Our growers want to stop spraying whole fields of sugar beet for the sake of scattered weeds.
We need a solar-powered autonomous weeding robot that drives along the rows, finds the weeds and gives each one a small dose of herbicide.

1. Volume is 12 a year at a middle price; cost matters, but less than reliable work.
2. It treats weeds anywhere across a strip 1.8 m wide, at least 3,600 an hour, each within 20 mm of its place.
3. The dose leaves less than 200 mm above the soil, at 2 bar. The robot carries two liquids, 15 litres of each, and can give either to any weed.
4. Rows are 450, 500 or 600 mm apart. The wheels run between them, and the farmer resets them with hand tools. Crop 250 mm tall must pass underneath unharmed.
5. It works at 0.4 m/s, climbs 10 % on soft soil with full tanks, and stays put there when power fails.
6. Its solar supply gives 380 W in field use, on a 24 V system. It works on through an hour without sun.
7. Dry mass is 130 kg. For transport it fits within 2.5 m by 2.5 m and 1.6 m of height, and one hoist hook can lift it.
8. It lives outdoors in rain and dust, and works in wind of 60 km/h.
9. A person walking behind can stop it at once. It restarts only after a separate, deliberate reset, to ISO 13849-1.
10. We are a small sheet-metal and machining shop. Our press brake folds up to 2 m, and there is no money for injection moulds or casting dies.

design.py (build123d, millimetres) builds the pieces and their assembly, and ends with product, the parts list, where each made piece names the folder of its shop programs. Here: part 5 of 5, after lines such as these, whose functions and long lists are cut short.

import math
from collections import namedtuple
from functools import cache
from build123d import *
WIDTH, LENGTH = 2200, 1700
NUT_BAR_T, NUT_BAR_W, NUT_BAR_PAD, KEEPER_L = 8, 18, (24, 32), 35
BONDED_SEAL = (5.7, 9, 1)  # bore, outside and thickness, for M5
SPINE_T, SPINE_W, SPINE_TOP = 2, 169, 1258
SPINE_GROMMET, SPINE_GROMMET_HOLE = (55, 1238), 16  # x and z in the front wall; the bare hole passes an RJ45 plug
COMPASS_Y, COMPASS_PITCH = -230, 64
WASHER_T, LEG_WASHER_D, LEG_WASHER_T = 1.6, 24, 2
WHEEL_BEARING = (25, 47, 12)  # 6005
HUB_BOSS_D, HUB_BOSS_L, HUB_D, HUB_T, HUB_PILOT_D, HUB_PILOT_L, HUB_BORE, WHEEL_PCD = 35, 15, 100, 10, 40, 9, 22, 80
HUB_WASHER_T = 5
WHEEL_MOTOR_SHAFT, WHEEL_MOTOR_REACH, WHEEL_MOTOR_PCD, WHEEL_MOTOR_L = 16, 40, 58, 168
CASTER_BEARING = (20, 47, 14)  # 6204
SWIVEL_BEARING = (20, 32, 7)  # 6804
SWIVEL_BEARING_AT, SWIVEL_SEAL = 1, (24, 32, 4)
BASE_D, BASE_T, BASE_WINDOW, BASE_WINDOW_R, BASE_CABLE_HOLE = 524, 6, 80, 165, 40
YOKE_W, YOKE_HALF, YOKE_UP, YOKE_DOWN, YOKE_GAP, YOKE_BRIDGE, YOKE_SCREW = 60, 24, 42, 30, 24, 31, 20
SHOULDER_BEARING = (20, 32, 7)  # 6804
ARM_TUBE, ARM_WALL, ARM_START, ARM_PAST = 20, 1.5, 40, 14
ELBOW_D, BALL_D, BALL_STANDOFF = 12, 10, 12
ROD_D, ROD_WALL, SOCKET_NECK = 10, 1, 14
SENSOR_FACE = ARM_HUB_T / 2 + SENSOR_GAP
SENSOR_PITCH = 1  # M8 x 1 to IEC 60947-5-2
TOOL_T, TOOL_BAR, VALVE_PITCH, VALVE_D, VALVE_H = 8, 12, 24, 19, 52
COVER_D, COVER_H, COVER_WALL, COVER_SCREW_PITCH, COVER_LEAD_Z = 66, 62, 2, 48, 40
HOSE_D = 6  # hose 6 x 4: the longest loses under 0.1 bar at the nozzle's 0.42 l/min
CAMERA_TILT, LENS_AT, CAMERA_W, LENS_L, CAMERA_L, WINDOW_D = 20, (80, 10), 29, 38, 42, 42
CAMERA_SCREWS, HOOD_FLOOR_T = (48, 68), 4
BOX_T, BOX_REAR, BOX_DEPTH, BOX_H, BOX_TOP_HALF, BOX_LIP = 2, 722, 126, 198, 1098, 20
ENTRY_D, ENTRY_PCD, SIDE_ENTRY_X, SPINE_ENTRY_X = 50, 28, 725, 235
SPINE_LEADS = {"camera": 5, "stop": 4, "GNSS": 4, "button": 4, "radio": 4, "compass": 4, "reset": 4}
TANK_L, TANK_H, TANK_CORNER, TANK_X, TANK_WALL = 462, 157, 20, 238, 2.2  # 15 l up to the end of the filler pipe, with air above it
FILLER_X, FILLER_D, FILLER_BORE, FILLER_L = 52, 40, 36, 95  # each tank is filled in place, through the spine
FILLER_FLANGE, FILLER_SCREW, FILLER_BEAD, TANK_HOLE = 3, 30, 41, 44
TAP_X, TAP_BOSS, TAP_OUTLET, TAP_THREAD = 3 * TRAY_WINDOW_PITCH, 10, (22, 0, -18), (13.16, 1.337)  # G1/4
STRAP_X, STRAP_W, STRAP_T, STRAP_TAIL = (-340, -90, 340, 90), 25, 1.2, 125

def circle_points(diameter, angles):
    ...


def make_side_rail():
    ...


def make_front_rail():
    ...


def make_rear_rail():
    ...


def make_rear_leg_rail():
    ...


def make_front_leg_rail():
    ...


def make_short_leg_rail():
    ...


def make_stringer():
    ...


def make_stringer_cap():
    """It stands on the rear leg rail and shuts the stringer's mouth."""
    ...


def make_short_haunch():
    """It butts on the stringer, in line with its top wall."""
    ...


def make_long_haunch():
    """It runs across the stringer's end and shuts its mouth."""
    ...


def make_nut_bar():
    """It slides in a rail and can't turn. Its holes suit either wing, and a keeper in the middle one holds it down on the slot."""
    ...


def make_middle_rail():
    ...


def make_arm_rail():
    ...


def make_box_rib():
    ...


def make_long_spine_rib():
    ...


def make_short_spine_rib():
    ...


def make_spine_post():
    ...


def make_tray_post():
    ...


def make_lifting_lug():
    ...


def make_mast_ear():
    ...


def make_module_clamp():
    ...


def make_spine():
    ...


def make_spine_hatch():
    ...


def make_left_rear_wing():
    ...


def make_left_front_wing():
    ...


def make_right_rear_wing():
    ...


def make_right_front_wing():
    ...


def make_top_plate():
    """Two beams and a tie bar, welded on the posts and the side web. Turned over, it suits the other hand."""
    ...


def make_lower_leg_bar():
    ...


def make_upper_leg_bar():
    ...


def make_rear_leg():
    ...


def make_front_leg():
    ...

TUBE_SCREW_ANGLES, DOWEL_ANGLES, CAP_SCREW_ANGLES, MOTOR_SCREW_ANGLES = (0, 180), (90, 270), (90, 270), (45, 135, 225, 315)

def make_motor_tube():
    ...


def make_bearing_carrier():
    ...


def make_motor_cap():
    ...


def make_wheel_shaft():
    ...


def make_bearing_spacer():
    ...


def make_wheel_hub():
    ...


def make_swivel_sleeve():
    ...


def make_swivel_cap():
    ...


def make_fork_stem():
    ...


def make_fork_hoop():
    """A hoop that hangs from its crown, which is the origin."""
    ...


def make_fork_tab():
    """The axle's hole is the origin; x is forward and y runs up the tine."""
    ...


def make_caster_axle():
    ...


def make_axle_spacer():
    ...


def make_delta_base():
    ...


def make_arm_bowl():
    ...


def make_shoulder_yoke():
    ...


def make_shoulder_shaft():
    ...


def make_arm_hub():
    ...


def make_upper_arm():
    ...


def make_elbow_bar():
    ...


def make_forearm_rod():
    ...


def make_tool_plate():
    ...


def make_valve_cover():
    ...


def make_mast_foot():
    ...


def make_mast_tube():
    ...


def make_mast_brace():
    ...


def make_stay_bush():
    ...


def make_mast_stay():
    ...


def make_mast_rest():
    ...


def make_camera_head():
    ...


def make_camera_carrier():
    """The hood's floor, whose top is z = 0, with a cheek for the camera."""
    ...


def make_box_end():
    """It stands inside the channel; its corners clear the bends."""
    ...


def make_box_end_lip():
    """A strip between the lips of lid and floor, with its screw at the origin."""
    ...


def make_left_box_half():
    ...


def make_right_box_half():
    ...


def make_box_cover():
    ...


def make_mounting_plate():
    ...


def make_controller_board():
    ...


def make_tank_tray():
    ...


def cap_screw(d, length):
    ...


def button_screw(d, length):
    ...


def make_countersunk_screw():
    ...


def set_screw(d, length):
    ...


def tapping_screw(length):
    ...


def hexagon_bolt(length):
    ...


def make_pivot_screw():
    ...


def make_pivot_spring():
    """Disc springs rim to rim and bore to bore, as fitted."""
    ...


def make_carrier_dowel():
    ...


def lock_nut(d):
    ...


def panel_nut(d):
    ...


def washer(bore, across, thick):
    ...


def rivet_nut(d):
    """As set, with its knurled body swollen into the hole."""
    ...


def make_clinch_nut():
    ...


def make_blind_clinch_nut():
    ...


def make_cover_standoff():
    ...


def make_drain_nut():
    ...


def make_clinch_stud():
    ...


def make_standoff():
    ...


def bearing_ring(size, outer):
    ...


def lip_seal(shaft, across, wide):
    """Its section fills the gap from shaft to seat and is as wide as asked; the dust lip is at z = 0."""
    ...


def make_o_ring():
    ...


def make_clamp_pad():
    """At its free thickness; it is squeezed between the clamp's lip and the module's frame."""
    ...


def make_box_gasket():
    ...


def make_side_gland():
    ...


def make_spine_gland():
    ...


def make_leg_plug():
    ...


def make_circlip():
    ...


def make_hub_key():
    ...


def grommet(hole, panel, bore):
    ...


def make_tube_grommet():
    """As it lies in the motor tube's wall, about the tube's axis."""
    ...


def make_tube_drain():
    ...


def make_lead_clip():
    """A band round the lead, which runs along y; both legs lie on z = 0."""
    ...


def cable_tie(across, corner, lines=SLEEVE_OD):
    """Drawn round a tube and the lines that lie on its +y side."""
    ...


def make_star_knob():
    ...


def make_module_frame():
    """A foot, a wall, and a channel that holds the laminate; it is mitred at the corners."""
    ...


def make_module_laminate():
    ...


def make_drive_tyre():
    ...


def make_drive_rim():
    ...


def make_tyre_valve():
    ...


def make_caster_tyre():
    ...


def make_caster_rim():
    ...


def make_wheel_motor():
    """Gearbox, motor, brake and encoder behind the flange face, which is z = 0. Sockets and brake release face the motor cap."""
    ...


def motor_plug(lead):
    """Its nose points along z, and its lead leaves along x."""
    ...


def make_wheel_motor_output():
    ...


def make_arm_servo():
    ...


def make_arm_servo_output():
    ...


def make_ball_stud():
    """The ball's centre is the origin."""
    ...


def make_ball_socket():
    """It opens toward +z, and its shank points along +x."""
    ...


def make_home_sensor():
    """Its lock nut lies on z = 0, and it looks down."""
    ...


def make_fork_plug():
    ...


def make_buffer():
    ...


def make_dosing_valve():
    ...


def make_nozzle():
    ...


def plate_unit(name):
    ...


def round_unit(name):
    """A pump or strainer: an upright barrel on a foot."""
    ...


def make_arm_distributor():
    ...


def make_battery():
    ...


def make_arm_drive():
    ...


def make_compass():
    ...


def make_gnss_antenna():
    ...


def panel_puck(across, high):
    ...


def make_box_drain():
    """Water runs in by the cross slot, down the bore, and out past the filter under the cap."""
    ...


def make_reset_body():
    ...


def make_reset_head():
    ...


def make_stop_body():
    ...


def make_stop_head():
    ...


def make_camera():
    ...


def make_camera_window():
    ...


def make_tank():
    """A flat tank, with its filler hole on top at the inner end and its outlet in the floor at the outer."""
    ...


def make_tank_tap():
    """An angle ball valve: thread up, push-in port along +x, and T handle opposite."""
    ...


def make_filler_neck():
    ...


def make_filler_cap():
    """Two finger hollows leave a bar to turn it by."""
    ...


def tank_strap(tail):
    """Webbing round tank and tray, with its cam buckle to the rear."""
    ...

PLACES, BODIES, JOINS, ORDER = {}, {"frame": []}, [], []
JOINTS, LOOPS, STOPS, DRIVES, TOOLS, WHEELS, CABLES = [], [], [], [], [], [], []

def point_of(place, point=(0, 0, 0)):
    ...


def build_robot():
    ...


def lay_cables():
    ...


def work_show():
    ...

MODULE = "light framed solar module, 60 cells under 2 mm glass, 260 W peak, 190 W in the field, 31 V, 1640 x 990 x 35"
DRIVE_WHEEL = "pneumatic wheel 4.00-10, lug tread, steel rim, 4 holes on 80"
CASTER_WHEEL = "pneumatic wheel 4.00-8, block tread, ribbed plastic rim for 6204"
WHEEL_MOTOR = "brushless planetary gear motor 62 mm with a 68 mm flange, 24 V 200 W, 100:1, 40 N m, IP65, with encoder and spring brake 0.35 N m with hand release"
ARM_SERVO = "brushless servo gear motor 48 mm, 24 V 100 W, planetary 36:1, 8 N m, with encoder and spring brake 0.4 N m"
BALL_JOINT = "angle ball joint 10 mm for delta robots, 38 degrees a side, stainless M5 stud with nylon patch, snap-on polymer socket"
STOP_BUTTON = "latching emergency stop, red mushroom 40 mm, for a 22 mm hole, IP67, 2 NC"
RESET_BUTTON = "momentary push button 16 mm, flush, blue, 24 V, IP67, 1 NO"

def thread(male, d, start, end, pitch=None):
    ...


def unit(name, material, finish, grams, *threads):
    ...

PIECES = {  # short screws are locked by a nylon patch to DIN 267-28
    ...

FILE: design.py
    "Side gland": unit("split cable gland M50 x 1.5 with face seal and an insert for 7 cables, IP67", "pa6", "black plastic", 50, thread(True, ENTRY_D, (0, 0, 0), (0, 0, -10), 1.5)),
    "Spine gland": unit("split cable gland M50 x 1.5 with face seal and an insert for 7 small cables, IP67", "pa6", "black plastic", 50, thread(True, ENTRY_D, (0, 0, 0), (0, 0, -10), 1.5)),
    "Base grommet": unit("rubber grommet for a 40 mm hole, 6 mm panel, EPDM", "rubber EPDM", "black rubber", 5),
    "Spine grommet": unit("slit rubber grommet for a 16 mm hole, 2 mm panel and 5 mm cable, EPDM", "rubber EPDM", "black rubber", 1.7),
    "Tank seal": unit("rubber grommet for a 44 mm hole and 40 mm pipe, NBR", "rubber NBR", "black rubber", 4),
    "Fork plug": unit("ribbed insert for round tube 25 x 2, LDPE", "LDPE", "black plastic", 3) | {"flexible": True},
    "Star knob": unit("star knob 32, M6x16 stud, DIN 6336", "zinc steel", "black plastic", 15, thread(True, 6, (0, 0, 0), (0, 0, -16))),
    "Module frame": unit(MODULE, "aluminium", "black anodised", 2400),
    "Module laminate": unit(MODULE, "glass", "#4a5468 paint", 10500),
    "Drive tyre": unit(DRIVE_WHEEL, "rubber", "#4a3c32 rubber", 2900),
    "Drive rim": unit(DRIVE_WHEEL, "mild steel", "#e2e4e8 paint", 1900),
    "Tyre valve": unit(DRIVE_WHEEL, "rubber", "black rubber", 8),
    "Caster tyre": unit(CASTER_WHEEL, "rubber", "#c4ab86 rubber", 1500),
    "Caster valve": unit(CASTER_WHEEL, "rubber", "black rubber", 8),
    "Caster rim": unit(CASTER_WHEEL, "PP", "white plastic", 700),
    "Wheel motor": unit(WHEEL_MOTOR, "steel", "black paint", 2900, *[thread(False, 5, (x, y, 0), (x, y, -15)) for x, y in circle_points(WHEEL_MOTOR_PCD, MOTOR_SCREW_ANGLES)]),
    "Wheel motor output": unit(WHEEL_MOTOR, "steel", "steel", 60),
    "Motor power plug": unit("angled, keyed three-pole push-on plug, 30 A, with seal", "PA6", "black plastic", 7),
    "Motor feedback plug": unit("angled, keyed twelve-pole push-on plug, 2 A, with seal", "PA6", "grey plastic", 5),
    "Arm servo": unit(ARM_SERVO, "steel", "black paint", 1050),
    "Arm servo output": unit(ARM_SERVO, "steel", "steel", 25),
    "Ball stud": unit(BALL_JOINT, "stainless steel", "stainless steel", 7, thread(True, 5, (0, 0, BALL_STANDOFF), (0, 0, BALL_STANDOFF + 8))),
    "Ball socket": unit(BALL_JOINT, "PA6", "black plastic", 3),
    "Home sensor": unit("inductive home sensor M8 x 1, 45 long, flush, factor 1, 2 mm on aluminium, 24 V, PNP, with lock nut", "stainless steel", "stainless steel", 18, thread(True, 8, (0, 0, 0), (0, 0, SENSOR_FACE - YOKE_HALF), SENSOR_PITCH)),
    "Arm buffer": unit("rubber buffer 15 x 25, M4 stud", "rubber", "black rubber", 8, thread(True, 4, (0, 0, 0), (0, 0, -BASE_T))),
    "Dosing valve": unit("micro solenoid valve 2/2, closed at rest, 24 V 2 W, push-in 6 to M8, FKM", "stainless steel", "stainless steel", 45, thread(True, 8, (0, 0, -5), (0, 0, -TOOL_T - 8))),
    "Nozzle": unit("full cone spray nozzle 0.8 mm, M8, thread coated with sealant", "stainless steel", "stainless steel", 12, thread(False, 8, (0, 0, 0), (0, 0, 9.5))),
    "Solar charger": unit("MPPT solar charger 100 V 20 A for a 24 V battery, with enable input", "aluminium", "#2060b0 paint", 650),
    "Fuse box": unit("fuse box 32 V with minus bar: MIDI 100 A and 80 A, ATO 25 A, 15 A and 3 x 3 A", "PA6", "black plastic", 190),
    "Drive fuse box": unit("fuse box 32 V with minus bar: MAXI 2 x 30 A and 2 x 25 A, ATO 3 A", "PA6", "black plastic", 150),
    "Contactor": unit("sealed DC contactor 100 A, breaks 500 A, with mirror contact, coil 24 V 2 W with suppressor", "PA6", "light grey plastic", 280),
    "Precharge relay": unit("precharge relay 24 V 1 W with resistor 22 ohm", "PA6", "black plastic", 70),
    "Safety relay": unit("two-channel safety relay 24 V 2 W with monitored manual reset, feedback loop and a delayed second output", "PA6", "yellow plastic", 260),
    "Vision computer": unit("fanless vision computer 24 V 25 W with CAN, one PoE port to IEEE 802.3af, WiFi and mobile modem", "aluminium", "dark grey paint", 1100),
    "RTK receiver": unit("RTK satellite receiver, USB 5 V 1.5 W", "aluminium", "aluminium", 130),
    "Wheel drive": unit("brushless servo drive 24 V, 12 A, 25 A peak, CAN, with brake output", "aluminium", "dark grey paint", 280),
    "Strainer": unit("line strainer 100 mesh, push-in 6", "PP", "white plastic", 70),
    "Pump": unit("diaphragm pump 24 V 12 W, 1 l/min, with bypass regulator 2 bar, push-in 6 to 2 x 6", "PP", "black plastic", 480),
    "Battery": unit("LiFePO4 battery 25.6 V 30 Ah, 90 A, 150 A for 10 s, with BMS protection, thermistor, enable input and charge enable output", "ABS", "dark grey plastic", 7600),
    "Arm drive": unit("brushless servo drive 24 V, 6 A, 15 A peak, CAN, with brake output", "aluminium", "dark grey paint", 90),
    "Arm distributor": unit("sealed distributor for 24 V 45 A and CAN, three ways with 10 A fuses, with 120 ohm terminator", "PA6", "black plastic", 90),
    "Charge socket": unit("two-pole panel socket 16 mm, 15 A, IP67, with cap", "PA6", "black plastic", 12, thread(True, 16, (0, 0, 0), (0, 0, -14), 1.5)),
    "Box drain": unit("breather and drain M16 x 1.5 with face seal and sintered filter, IP66", "PA6", "black plastic", 6, thread(True, 16, (0, 0, 0), (0, 0, -BOX_T - 6), 1.5)),
    "Compass": unit("compass and inertial sensor, CAN, 24 V 0.5 W, IP67", "aluminium", "orange paint", 60, *[thread(False, 4, (0, s * COMPASS_PITCH / 2, 0), (0, s * COMPASS_PITCH / 2, -9)) for s in (-1, 1)]),
    "GNSS antenna": unit("GNSS antenna L1/L2, M16 stud", "ASA", "white plastic", 160, thread(True, 16, (0, 0, 0), (0, 0, -14), 1.5)),
    "Power button": unit("latching push button 16 mm, 24 V, IP67", "stainless steel", "black plastic", 22, thread(True, 16, (0, 0, 0), (0, 0, -14), 1.5)),
    "Radio antenna": unit("puck antenna for WiFi and mobile network, M16 stud", "ASA", "dark grey plastic", 55, thread(True, 16, (0, 0, 0), (0, 0, -14), 1.5)),
    "Emergency stop body": unit(STOP_BUTTON, "pa6", "black plastic", 42, thread(True, 22, (0, 0, -0.5), (0, 0, -13), 1.5)),
    "Emergency stop head": unit(STOP_BUTTON, "pa6", "red plastic", 14),
    "Reset button body": unit(RESET_BUTTON, "stainless steel", "black plastic", 14, thread(True, 16, (0, 0, 0), (0, 0, -15), 1.5)),
    "Reset button head": unit(RESET_BUTTON, "pa6", "blue plastic", 1),
    "Camera": unit("colour camera 2 megapixel, 2.5 W over Ethernet, with C-mount lens 6 mm and angled M12 plug, IP67", "aluminium", "black paint", 145, *[thread(False, 3, (CAMERA_W / 2, 0, z), (CAMERA_W / 2 - 6, 0, z)) for z in CAMERA_SCREWS]),
    "Camera window": unit("glass window 42 x 2", "glass", "clear", 7),
    "Tank": unit("flat tank 15 l, UV-stabilised, with a 44 mm filler hole and a G1/4 outlet", "HDPE", "#b08a48 plastic", 865,
                 thread(False, TAP_THREAD[0], (TAP_X - TANK_X, 0, -TAP_BOSS), (TAP_X - TANK_X, 0, TANK_WALL), TAP_THREAD[1])),
    "Tank tap": unit("angle ball valve G1/4 to push-in 6, T handle, FKM", "PP", "black plastic", 14, thread(True, TAP_THREAD[0], (0, 0, 0), (0, 0, TAP_BOSS - 1), TAP_THREAD[1])),
    "Filler neck": unit("flush deck filler with a beaded 40 mm pipe", "PP", "black plastic", 30, thread(False, FILLER_BORE, (0, 0, FILLER_FLANGE), (0, 0, -14), 2)),
    "Filler cap": unit("flush filler cap M36 x 2 with FKM seal and two-way air valve", "PP", "black plastic", 12, thread(True, FILLER_BORE, (0, 0, 0), (0, 0, -12), 2)),
    "Tank strap": unit("lashing strap 25 mm x 0.9 m with cam buckle", "fabric", "black fabric", 60) | {"flexible": True},
    "Long tank strap": unit("lashing strap 25 mm x 1.1 m with cam buckle", "fabric", "black fabric", 66) | {"flexible": True},
}

if __name__ == "__main__":
    build_robot()
    lay_cables()
    assembly = Compound(children=[
        *[at * make_rear_rail() for at in PLACES["Rear rail"]],  # Rear rail
        *[at * make_side_rail() for at in PLACES["Side rail"]],  # Side rail
        *[at * make_front_rail() for at in PLACES["Front rail"]],  # Front rail
        *[at * make_rear_leg_rail() for at in PLACES["Rear leg rail"]],  # Rear leg rail
        *[at * make_arm_rail() for at in PLACES["Arm rail"]],  # Arm rail
        *[at * make_middle_rail() for at in PLACES["Middle rail"]],  # Middle rail
        *[at * make_front_leg_rail() for at in PLACES["Front leg rail"]],  # Front leg rail
        *[at * make_short_leg_rail() for at in PLACES["Short leg rail"]],  # Short leg rail
        *[at * make_stringer() for at in PLACES["Stringer"]],  # Stringer
        *[at * make_stringer_cap() for at in PLACES["Stringer cap"]],  # Stringer cap
        *[at * make_short_haunch() for at in PLACES["Short haunch"]],  # Short haunch
        *[at * make_long_haunch() for at in PLACES["Long haunch"]],  # Long haunch
        *[at * make_nut_bar() for at in PLACES["Nut bar"]],  # Nut bar
        *[at * make_box_rib() for at in PLACES["Box rib"]],  # Box rib
        *[at * make_long_spine_rib() for at in PLACES["Long spine rib"]],  # Long spine rib
        *[at * make_short_spine_rib() for at in PLACES["Short spine rib"]],  # Short spine rib
        *[at * make_lifting_lug() for at in PLACES["Lifting lug"]],  # Lifting lug
        *[at * make_spine_post() for at in PLACES["Spine post"]],  # Spine post
        *[at * make_tray_post() for at in PLACES["Tray post"]],  # Tray post
        *[at * make_mast_ear() for at in PLACES["Mast ear"]],  # Mast ear
        *[at * make_module_clamp() for at in PLACES["Module clamp"]],  # Module clamp
        *[at * make_spine() for at in PLACES["Spine"]],  # Spine
        *[at * make_spine_hatch() for at in PLACES["Spine hatch"]],  # Spine hatch
        *[at * make_left_rear_wing() for at in PLACES["Left rear wing"]],  # Left rear wing
        *[at * make_left_front_wing() for at in PLACES["Left front wing"]],  # Left front wing
        *[at * make_right_rear_wing() for at in PLACES["Right rear wing"]],  # Right rear wing
        *[at * make_right_front_wing() for at in PLACES["Right front wing"]],  # Right front wing
        *[at * make_top_plate() for at in PLACES["Top plate"]],  # Top plate
        *[at * make_lower_leg_bar() for at in PLACES["Lower leg bar"]],  # Lower leg bar
        *[at * make_upper_leg_bar() for at in PLACES["Upper leg bar"]],  # Upper leg bar
        *[at * make_rear_leg() for at in PLACES["Rear leg"]],  # Rear leg
        *[at * make_front_leg() for at in PLACES["Front leg"]],  # Front leg
        *[at * make_motor_tube() for at in PLACES["Motor tube"]],  # Motor tube
        *[at * make_bearing_carrier() for at in PLACES["Bearing carrier"]],  # Bearing carrier
        *[at * make_motor_cap() for at in PLACES["Motor cap"]],  # Motor cap
        *[at * make_wheel_shaft() for at in PLACES["Wheel shaft"]],  # Wheel shaft
        *[at * make_bearing_spacer() for at in PLACES["Bearing spacer"]],  # Bearing spacer
        *[at * make_wheel_hub() for at in PLACES["Wheel hub"]],  # Wheel hub
        *[at * make_swivel_sleeve() for at in PLACES["Swivel sleeve"]],  # Swivel sleeve
        *[at * make_swivel_cap() for at in PLACES["Swivel cap"]],  # Swivel cap
        *[at * make_fork_stem() for at in PLACES["Fork stem"]],  # Fork stem
        *[at * make_fork_hoop() for at in PLACES["Fork hoop"]],  # Fork hoop
        *[at * make_fork_tab() for at in PLACES["Fork tab"]],  # Fork tab
        *[at * make_caster_axle() for at in PLACES["Caster axle"]],  # Caster axle
        *[at * make_axle_spacer() for at in PLACES["Axle spacer"]],  # Axle spacer
        *[at * make_delta_base() for at in PLACES["Delta base"]],  # Delta base
        *[at * make_arm_bowl() for at in PLACES["Arm bowl"]],  # Arm bowl
        *[at * make_shoulder_yoke() for at in PLACES["Shoulder yoke"]],  # Shoulder yoke
        *[at * make_shoulder_shaft() for at in PLACES["Shoulder shaft"]],  # Shoulder shaft
        *[at * make_arm_hub() for at in PLACES["Arm hub"]],  # Arm hub
        *[at * make_upper_arm() for at in PLACES["Upper arm"]],  # Upper arm
        *[at * make_elbow_bar() for at in PLACES["Elbow bar"]],  # Elbow bar
        *[at * make_forearm_rod() for at in PLACES["Forearm rod"]],  # Forearm rod
        *[at * make_tool_plate() for at in PLACES["Tool plate"]],  # Tool plate
        *[at * make_valve_cover() for at in PLACES["Valve cover"]],  # Valve cover
        *[at * make_mast_foot() for at in PLACES["Mast foot"]],  # Mast foot
        *[at * make_mast_tube() for at in PLACES["Mast tube"]],  # Mast tube
        *[at * make_mast_brace() for at in PLACES["Mast brace"]],  # Mast brace
        *[at * make_stay_bush() for at in PLACES["Stay bush"]],  # Stay bush
        *[at * make_mast_stay() for at in PLACES["Mast stay"]],  # Mast stay
        *[at * make_mast_rest() for at in PLACES["Mast rest"]],  # Mast rest
        *[at * make_camera_head() for at in PLACES["Camera head"]],  # Camera head
        *[at * make_camera_carrier() for at in PLACES["Camera carrier"]],  # Camera carrier
        *[at * make_left_box_half() for at in PLACES["Left box half"]],  # Left box half
        *[at * make_right_box_half() for at in PLACES["Right box half"]],  # Right box half
        *[at * make_box_end() for at in PLACES["Box end"]],  # Box end
        *[at * make_box_end_lip() for at in PLACES["Box end lip"]],  # Box end lip
        *[at * make_box_cover() for at in PLACES["Box cover"]],  # Box cover
        *[at * make_mounting_plate() for at in PLACES["Mounting plate"]],  # Mounting plate
        *[at * make_controller_board() for at in PLACES["Controller board"]],  # Controller board
        *[at * make_tank_tray() for at in PLACES["Tank tray"]],  # Tank tray
        *[at * cap_screw(3, 6) for at in PLACES["Cap screw M3x6"]],  # Cap screw M3x6
        *[at * cap_screw(4, 8) for at in PLACES["Cap screw M4x8, nylon patch"]],  # Cap screw M4x8, nylon patch
        *[at * cap_screw(4, 16) for at in PLACES["Cap screw M4x16"]],  # Cap screw M4x16
        *[at * cap_screw(4, 30) for at in PLACES["Cap screw M4x30"]],  # Cap screw M4x30
        *[at * cap_screw(5, 16) for at in PLACES["Cap screw M5x16"]],  # Cap screw M5x16
        *[at * cap_screw(5, 30) for at in PLACES["Cap screw M5x30"]],  # Cap screw M5x30
        *[at * cap_screw(5, 70) for at in PLACES["Cap screw M5x70"]],  # Cap screw M5x70
        *[at * cap_screw(6, 10) for at in PLACES["Cap screw M6x10, nylon patch"]],  # Cap screw M6x10, nylon patch
        *[at * cap_screw(6, 20) for at in PLACES["Cap screw M6x20"]],  # Cap screw M6x20
        *[at * cap_screw(6, 20) for at in PLACES["Cap screw M6x20, nylon patch"]],  # Cap screw M6x20, nylon patch
        *[at * cap_screw(6, 25) for at in PLACES["Cap screw M6x25"]],  # Cap screw M6x25
        *[at * cap_screw(6, 75) for at in PLACES["Cap screw M6x75"]],  # Cap screw M6x75
        *[at * button_screw(3, 8) for at in PLACES["Button screw M3x8, nylon patch"]],  # Button screw M3x8, nylon patch
        *[at * button_screw(4, 6) for at in PLACES["Button screw M4x6, nylon patch"]],  # Button screw M4x6, nylon patch
        *[at * button_screw(4, 8) for at in PLACES["Button screw M4x8, nylon patch"]],  # Button screw M4x8, nylon patch
        *[at * button_screw(4, 10) for at in PLACES["Button screw M4x10, nylon patch"]],  # Button screw M4x10, nylon patch
        *[at * button_screw(5, 8) for at in PLACES["Button screw M5x8, nylon patch"]],  # Button screw M5x8, nylon patch
        *[at * button_screw(5, 16) for at in PLACES["Button screw M5x16"]],  # Button screw M5x16
        *[at * button_screw(6, 12) for at in PLACES["Button screw M6x12, nylon patch"]],  # Button screw M6x12, nylon patch
        *[at * button_screw(6, 50) for at in PLACES["Button screw M6x50"]],  # Button screw M6x50
        *[at * button_screw(8, 20) for at in PLACES["Button screw M8x20, nylon patch"]],  # Button screw M8x20, nylon patch
        *[at * button_screw(10, 20) for at in PLACES["Button screw M10x20, nylon patch"]],  # Button screw M10x20, nylon patch
        *[at * make_countersunk_screw() for at in PLACES["Countersunk screw"]],  # Countersunk screw
        *[at * set_screw(5, 6) for at in PLACES["Set screw, nylon patch"]],  # Set screw, nylon patch
        *[at * set_screw(8, KEEPER_L) for at in PLACES["Keeper screw, nylon patch"]],  # Keeper screw, nylon patch
        *[at * tapping_screw(13) for at in PLACES["Tapping screw 13"]],  # Tapping screw 13
        *[at * tapping_screw(16) for at in PLACES["Tapping screw 16"]],  # Tapping screw 16
        *[at * hexagon_bolt(12) for at in PLACES["Wheel bolt, nylon patch"]],  # Wheel bolt, nylon patch
        *[at * hexagon_bolt(30) for at in PLACES["Rail bolt"]],  # Rail bolt
        *[at * make_pivot_screw() for at in PLACES["Pivot screw, nylon patch"]],  # Pivot screw, nylon patch
        *[at * make_pivot_spring() for at in PLACES["Pivot spring"]],  # Pivot spring
        *[at * make_carrier_dowel() for at in PLACES["Carrier dowel"]],  # Carrier dowel
        *[at * lock_nut(4) for at in PLACES["Lock nut M4"]],  # Lock nut M4
        *[at * make_clinch_nut() for at in PLACES["Clinch nut M4"]],  # Clinch nut M4
        *[at * lock_nut(6) for at in PLACES["Lock nut M6"]],  # Lock nut M6
        *[at * make_blind_clinch_nut() for at in PLACES["Blind clinch nut M6"]],  # Blind clinch nut M6
        *[at * make_clinch_stud() for at in PLACES["Clinch stud M4"]],  # Clinch stud M4
        *[at * make_cover_standoff() for at in PLACES["Cover standoff"]],  # Cover standoff
        *[at * make_drain_nut() for at in PLACES["Drain nut"]],  # Drain nut
        *[at * panel_nut(16) for at in PLACES["Panel nut M16"]],  # Panel nut M16
        *[at * panel_nut(22) for at in PLACES["Panel nut M22"]],  # Panel nut M22
        *[at * panel_nut(ENTRY_D) for at in PLACES["Panel nut M50"]],  # Panel nut M50
        *[at * rivet_nut(5) for at in PLACES["Rivet nut M5"]],  # Rivet nut M5
        *[at * rivet_nut(6) for at in PLACES["Rivet nut M6"]],  # Rivet nut M6

        *[at * cable_tie(ARM_TUBE, 1.5) for at in PLACES["Arm tie"]],  # Arm tie
        *[at * cable_tie(ROD_D, ROD_D / 2 - 0.01) for at in PLACES["Rod tie"]],  # Rod tie
        *[at * cable_tie(ROD_D, ROD_D / 2 - 0.01, 2 * HOSE_D) for at in PLACES["Hose tie"]],  # Hose tie
        *[at * make_lead_clip() for at in PLACES["Lead clip"]],  # Lead clip
        *[at * washer(8.4, 16, WASHER_T) for at in PLACES["Washer M8"]],  # Washer M8
        *[at * washer(8.4, 16, WASHER_T) for at in PLACES["Friction washer"]],  # Friction washer
        *[at * washer(8.4, LEG_WASHER_D, LEG_WASHER_T) for at in PLACES["Leg washer"]],  # Leg washer
        *[at * washer(6.4, 18, WASHER_T) for at in PLACES["Knob washer"]],  # Knob washer
        *[at * washer(6.4, 18, WASHER_T) for at in PLACES["Tray washer"]],  # Tray washer
        *[at * washer(8.4, 32, HUB_WASHER_T) for at in PLACES["Hub washer"]],  # Hub washer
        *[at * washer(4.3, 12, 1) for at in PLACES["Bowl washer"]],  # Bowl washer
        *[at * make_standoff() for at in PLACES["Board standoff"]],  # Board standoff
        *[at * bearing_ring(WHEEL_BEARING, True) for at in PLACES["Wheel bearing outer ring"]],  # Wheel bearing outer ring
        *[at * bearing_ring(WHEEL_BEARING, False) for at in PLACES["Wheel bearing inner ring"]],  # Wheel bearing inner ring
        *[at * bearing_ring(SWIVEL_BEARING, True) for at in PLACES["Swivel bearing outer ring"]],  # Swivel bearing outer ring
        *[at * bearing_ring(SWIVEL_BEARING, False) for at in PLACES["Swivel bearing inner ring"]],  # Swivel bearing inner ring
        *[at * bearing_ring(CASTER_BEARING, True) for at in PLACES["Caster bearing outer ring"]],  # Caster bearing outer ring
        *[at * bearing_ring(CASTER_BEARING, False) for at in PLACES["Caster bearing inner ring"]],  # Caster bearing inner ring
        *[at * bearing_ring(SHOULDER_BEARING, True) for at in PLACES["Shoulder bearing outer ring"]],  # Shoulder bearing outer ring
        *[at * bearing_ring(SHOULDER_BEARING, False) for at in PLACES["Shoulder bearing inner ring"]],  # Shoulder bearing inner ring
        *[at * lip_seal(HUB_BOSS_D, WHEEL_BEARING[1], 6) for at in PLACES["Shaft seal"]],  # Shaft seal
        *[at * lip_seal(*SWIVEL_SEAL) for at in PLACES["Swivel seal"]],  # Swivel seal
        *[at * make_o_ring() for at in PLACES["O ring"]],  # O ring
        *[at * washer(*BONDED_SEAL) for at in PLACES["Bonded seal"]],  # Bonded seal
        *[at * make_tube_drain() for at in PLACES["Tube drain"]],  # Tube drain
        *[at * make_tube_grommet() for at in PLACES["Tube grommet"]],  # Tube grommet
        *[at * make_clamp_pad() for at in PLACES["Clamp pad"]],  # Clamp pad
        *[at * make_box_gasket() for at in PLACES["Box gasket"]],  # Box gasket
        *[at * make_leg_plug() for at in PLACES["Leg plug"]],  # Leg plug
        *[at * make_circlip() for at in PLACES["Circlip"]],  # Circlip
        *[at * make_hub_key() for at in PLACES["Hub key"]],  # Hub key
        *[at * make_side_gland() for at in PLACES["Side gland"]],  # Side gland
        *[at * make_spine_gland() for at in PLACES["Spine gland"]],  # Spine gland
        *[at * grommet(BASE_CABLE_HOLE, BASE_T, BASE_CABLE_HOLE - 5) for at in PLACES["Base grommet"]],  # Base grommet
        *[at * grommet(SPINE_GROMMET_HOLE, SPINE_T, SPINE_LEADS["camera"]) for at in PLACES["Spine grommet"]],  # Spine grommet
        *[at * grommet(TANK_HOLE, TANK_WALL, FILLER_D - 0.8) for at in PLACES["Tank seal"]],  # Tank seal
        *[at * make_fork_plug() for at in PLACES["Fork plug"]],  # Fork plug
        *[at * make_star_knob() for at in PLACES["Star knob"]],  # Star knob
        *[at * make_module_frame() for at in PLACES["Module frame"]],  # Module frame
        *[at * make_module_laminate() for at in PLACES["Module laminate"]],  # Module laminate
        *[at * make_drive_tyre() for at in PLACES["Drive tyre"]],  # Drive tyre
        *[at * make_drive_rim() for at in PLACES["Drive rim"]],  # Drive rim
        *[at * make_tyre_valve() for at in PLACES["Tyre valve"]],  # Tyre valve
        *[at * make_caster_tyre() for at in PLACES["Caster tyre"]],  # Caster tyre
        *[at * make_tyre_valve() for at in PLACES["Caster valve"]],  # Caster valve
        *[at * make_caster_rim() for at in PLACES["Caster rim"]],  # Caster rim
        *[at * make_wheel_motor() for at in PLACES["Wheel motor"]],  # Wheel motor
        *[at * make_wheel_motor_output() for at in PLACES["Wheel motor output"]],  # Wheel motor output
        *[at * motor_plug("wheel power") for at in PLACES["Motor power plug"]],  # Motor power plug
        *[at * motor_plug("wheel feedback") for at in PLACES["Motor feedback plug"]],  # Motor feedback plug
        *[at * make_arm_servo() for at in PLACES["Arm servo"]],  # Arm servo
        *[at * make_arm_servo_output() for at in PLACES["Arm servo output"]],  # Arm servo output
        *[at * make_ball_stud() for at in PLACES["Ball stud"]],  # Ball stud
        *[at * make_ball_socket() for at in PLACES["Ball socket"]],  # Ball socket
        *[at * make_home_sensor() for at in PLACES["Home sensor"]],  # Home sensor
        *[at * make_buffer() for at in PLACES["Arm buffer"]],  # Arm buffer
        *[at * make_dosing_valve() for at in PLACES["Dosing valve"]],  # Dosing valve
        *[at * make_nozzle() for at in PLACES["Nozzle"]],  # Nozzle
        *[at * plate_unit("Solar charger") for at in PLACES["Solar charger"]],  # Solar charger
        *[at * plate_unit("Fuse box") for at in PLACES["Fuse box"]],  # Fuse box
        *[at * plate_unit("Contactor") for at in PLACES["Contactor"]],  # Contactor
        *[at * plate_unit("Drive fuse box") for at in PLACES["Drive fuse box"]],  # Drive fuse box
        *[at * plate_unit("Precharge relay") for at in PLACES["Precharge relay"]],  # Precharge relay
        *[at * plate_unit("Safety relay") for at in PLACES["Safety relay"]],  # Safety relay
        *[at * plate_unit("Vision computer") for at in PLACES["Vision computer"]],  # Vision computer
        *[at * plate_unit("RTK receiver") for at in PLACES["RTK receiver"]],  # RTK receiver
        *[at * plate_unit("Wheel drive") for at in PLACES["Wheel drive"]],  # Wheel drive
        *[at * round_unit("Strainer") for at in PLACES["Strainer"]],  # Strainer
        *[at * round_unit("Pump") for at in PLACES["Pump"]],  # Pump
        *[at * make_battery() for at in PLACES["Battery"]],  # Battery
        *[at * make_arm_drive() for at in PLACES["Arm drive"]],  # Arm drive
        *[at * make_arm_distributor() for at in PLACES["Arm distributor"]],  # Arm distributor
        *[at * panel_puck(24, 8) for at in PLACES["Charge socket"]],  # Charge socket
        *[at * make_box_drain() for at in PLACES["Box drain"]],  # Box drain
        *[at * make_compass() for at in PLACES["Compass"]],  # Compass
        *[at * make_gnss_antenna() for at in PLACES["GNSS antenna"]],  # GNSS antenna
        *[at * panel_puck(30, 6) for at in PLACES["Power button"]],  # Power button
        *[at * panel_puck(48, 8) for at in PLACES["Radio antenna"]],  # Radio antenna
        *[at * make_stop_body() for at in PLACES["Emergency stop body"]],  # Emergency stop body
        *[at * make_stop_head() for at in PLACES["Emergency stop head"]],  # Emergency stop head
        *[at * make_reset_body() for at in PLACES["Reset button body"]],  # Reset button body
        *[at * make_reset_head() for at in PLACES["Reset button head"]],  # Reset button head
        *[at * make_camera() for at in PLACES["Camera"]],  # Camera
        *[at * make_camera_window() for at in PLACES["Camera window"]],  # Camera window
        *[at * make_tank() for at in PLACES["Tank"]],  # Tank
        *[at * make_tank_tap() for at in PLACES["Tank tap"]],  # Tank tap
        *[at * make_filler_neck() for at in PLACES["Filler neck"]],  # Filler neck
        *[at * make_filler_cap() for at in PLACES["Filler cap"]],  # Filler cap
        *[at * tank_strap(0) for at in PLACES["Tank strap"]],  # Tank strap
        *[at * tank_strap(STRAP_TAIL) for at in PLACES["Long tank strap"]],  # Long tank strap
    ])

    product = {
        "name": "Solar-powered autonomous weeding robot",
        "yearly": 12,
        "pieces": PIECES,
        "bodies": BODIES,
        "joins": JOINS,  # welds are TIG; glue is two-part epoxy, clear silicone at the camera's window, and its own adhesive on foam tape and rubber strip
        "joints": JOINTS,
        "loops": LOOPS,
        "stops": STOPS,
        "drives": DRIVES,
        "tools": TOOLS,
        "rolls": {"along": [0, 1, 0], "wheels": WHEELS},
        "carries": [{"on": ["Tank-1", "Tank-2"], "newtons": 300}],
        # Rails; the modules and the 16 mm2 main line have a lead for each pole, and every other cable carries its own return
        #   solar      two modules in series, 62 V 8.4 A, to the solar charger
        #   24 V       battery 25.6 V 30 Ah, 100 A fuse; fed by the charger behind 25 A and the charge socket behind 15 A; the power button closes its enable input, and it then enables the charger
        #   drive      24 V, 60 A rated and 140 A for 2 s: 80 A fuse, both contactors in series, then the drive fuse box, which gives
        #              25 A on 4 mm2 to each wheel drive, 30 A on 6 mm2 to each delta's distributor (10 A on 1.5 mm2 to each arm drive), and 3 A to the board's switched plug
        #   logic      24 V, 3 A each: vision computer, safety relay, controller board
        #   3.3 V      the board's converter, 0.5 A, for its controller and CAN transceiver; 5 V 0.3 A from the computer's USB for the RTK receiver
        #   48 V       the computer's PoE port, 15 W, for the camera
        # Drivers, inputs and cables
        #   wheel motors, brakes, encoders    a wheel drive each, 25 A peak; a power lead and a lead for brake and encoder down each front leg, threaded before their plugs are housed
        #   arm servos, brakes, encoders      an arm drive each, 15 A peak, a hybrid cable inside the bowl; its home sensor goes to the same drive
        #   pumps and dosing valves           six low-side outputs of the controller board, each with a flyback diode
        #   emergency stop                    two channels to the safety relay, which drops both contactors: drives, pumps and valves go dead and the brakes close
        #   reset button                      the safety relay's monitored reset input, in series with both mirror contacts; after a stop and after power-up the relay stays off
        #                                     until the mushroom is out and this button is pressed and let go (ISO 13849-1 5.2.2); the operator then starts the work anew by radio
        #   contactors, precharge relay       the safety relay; the second closes 1 s after the first, once the resistor across it has charged the drives
        #   camera, radio and RTK receiver    the vision computer, by Ethernet up the mast, coax and USB; compass: the board's CAN and 24 V
        #   CAN                               one line from the left distributor through wheel drive, computer, board and wheel drive to the right distributor;
        #                                     each distributor ends it with 120 ohm (ISO 11898-2), and the board's jumper stays open
        "cables": CABLES,
        "order": ORDER,
        "tolerances": {"together": [["Motor tube", "Bearing carrier"]]},
        "show": work_show(),
        "spec": {"size": [WIDTH, None, None], "grams": 130000, "volts": 24, "watts": 380, "use": "vehicle, outdoor",
                 "loads": [{"on": "Camera head-1", "newtons": 12, "way": [1, 0, 0]}],  # wind of 60 km/h
                 "flows": [{"of": "water", "bar": 2, "in": point_of(valve, (0, 0, COVER_H + 14)), "out": point_of(valve, (0, 0, -TOOL_T - 21)), "bore": 0.7} for valve in PLACES["Dosing valve"]]},
    }
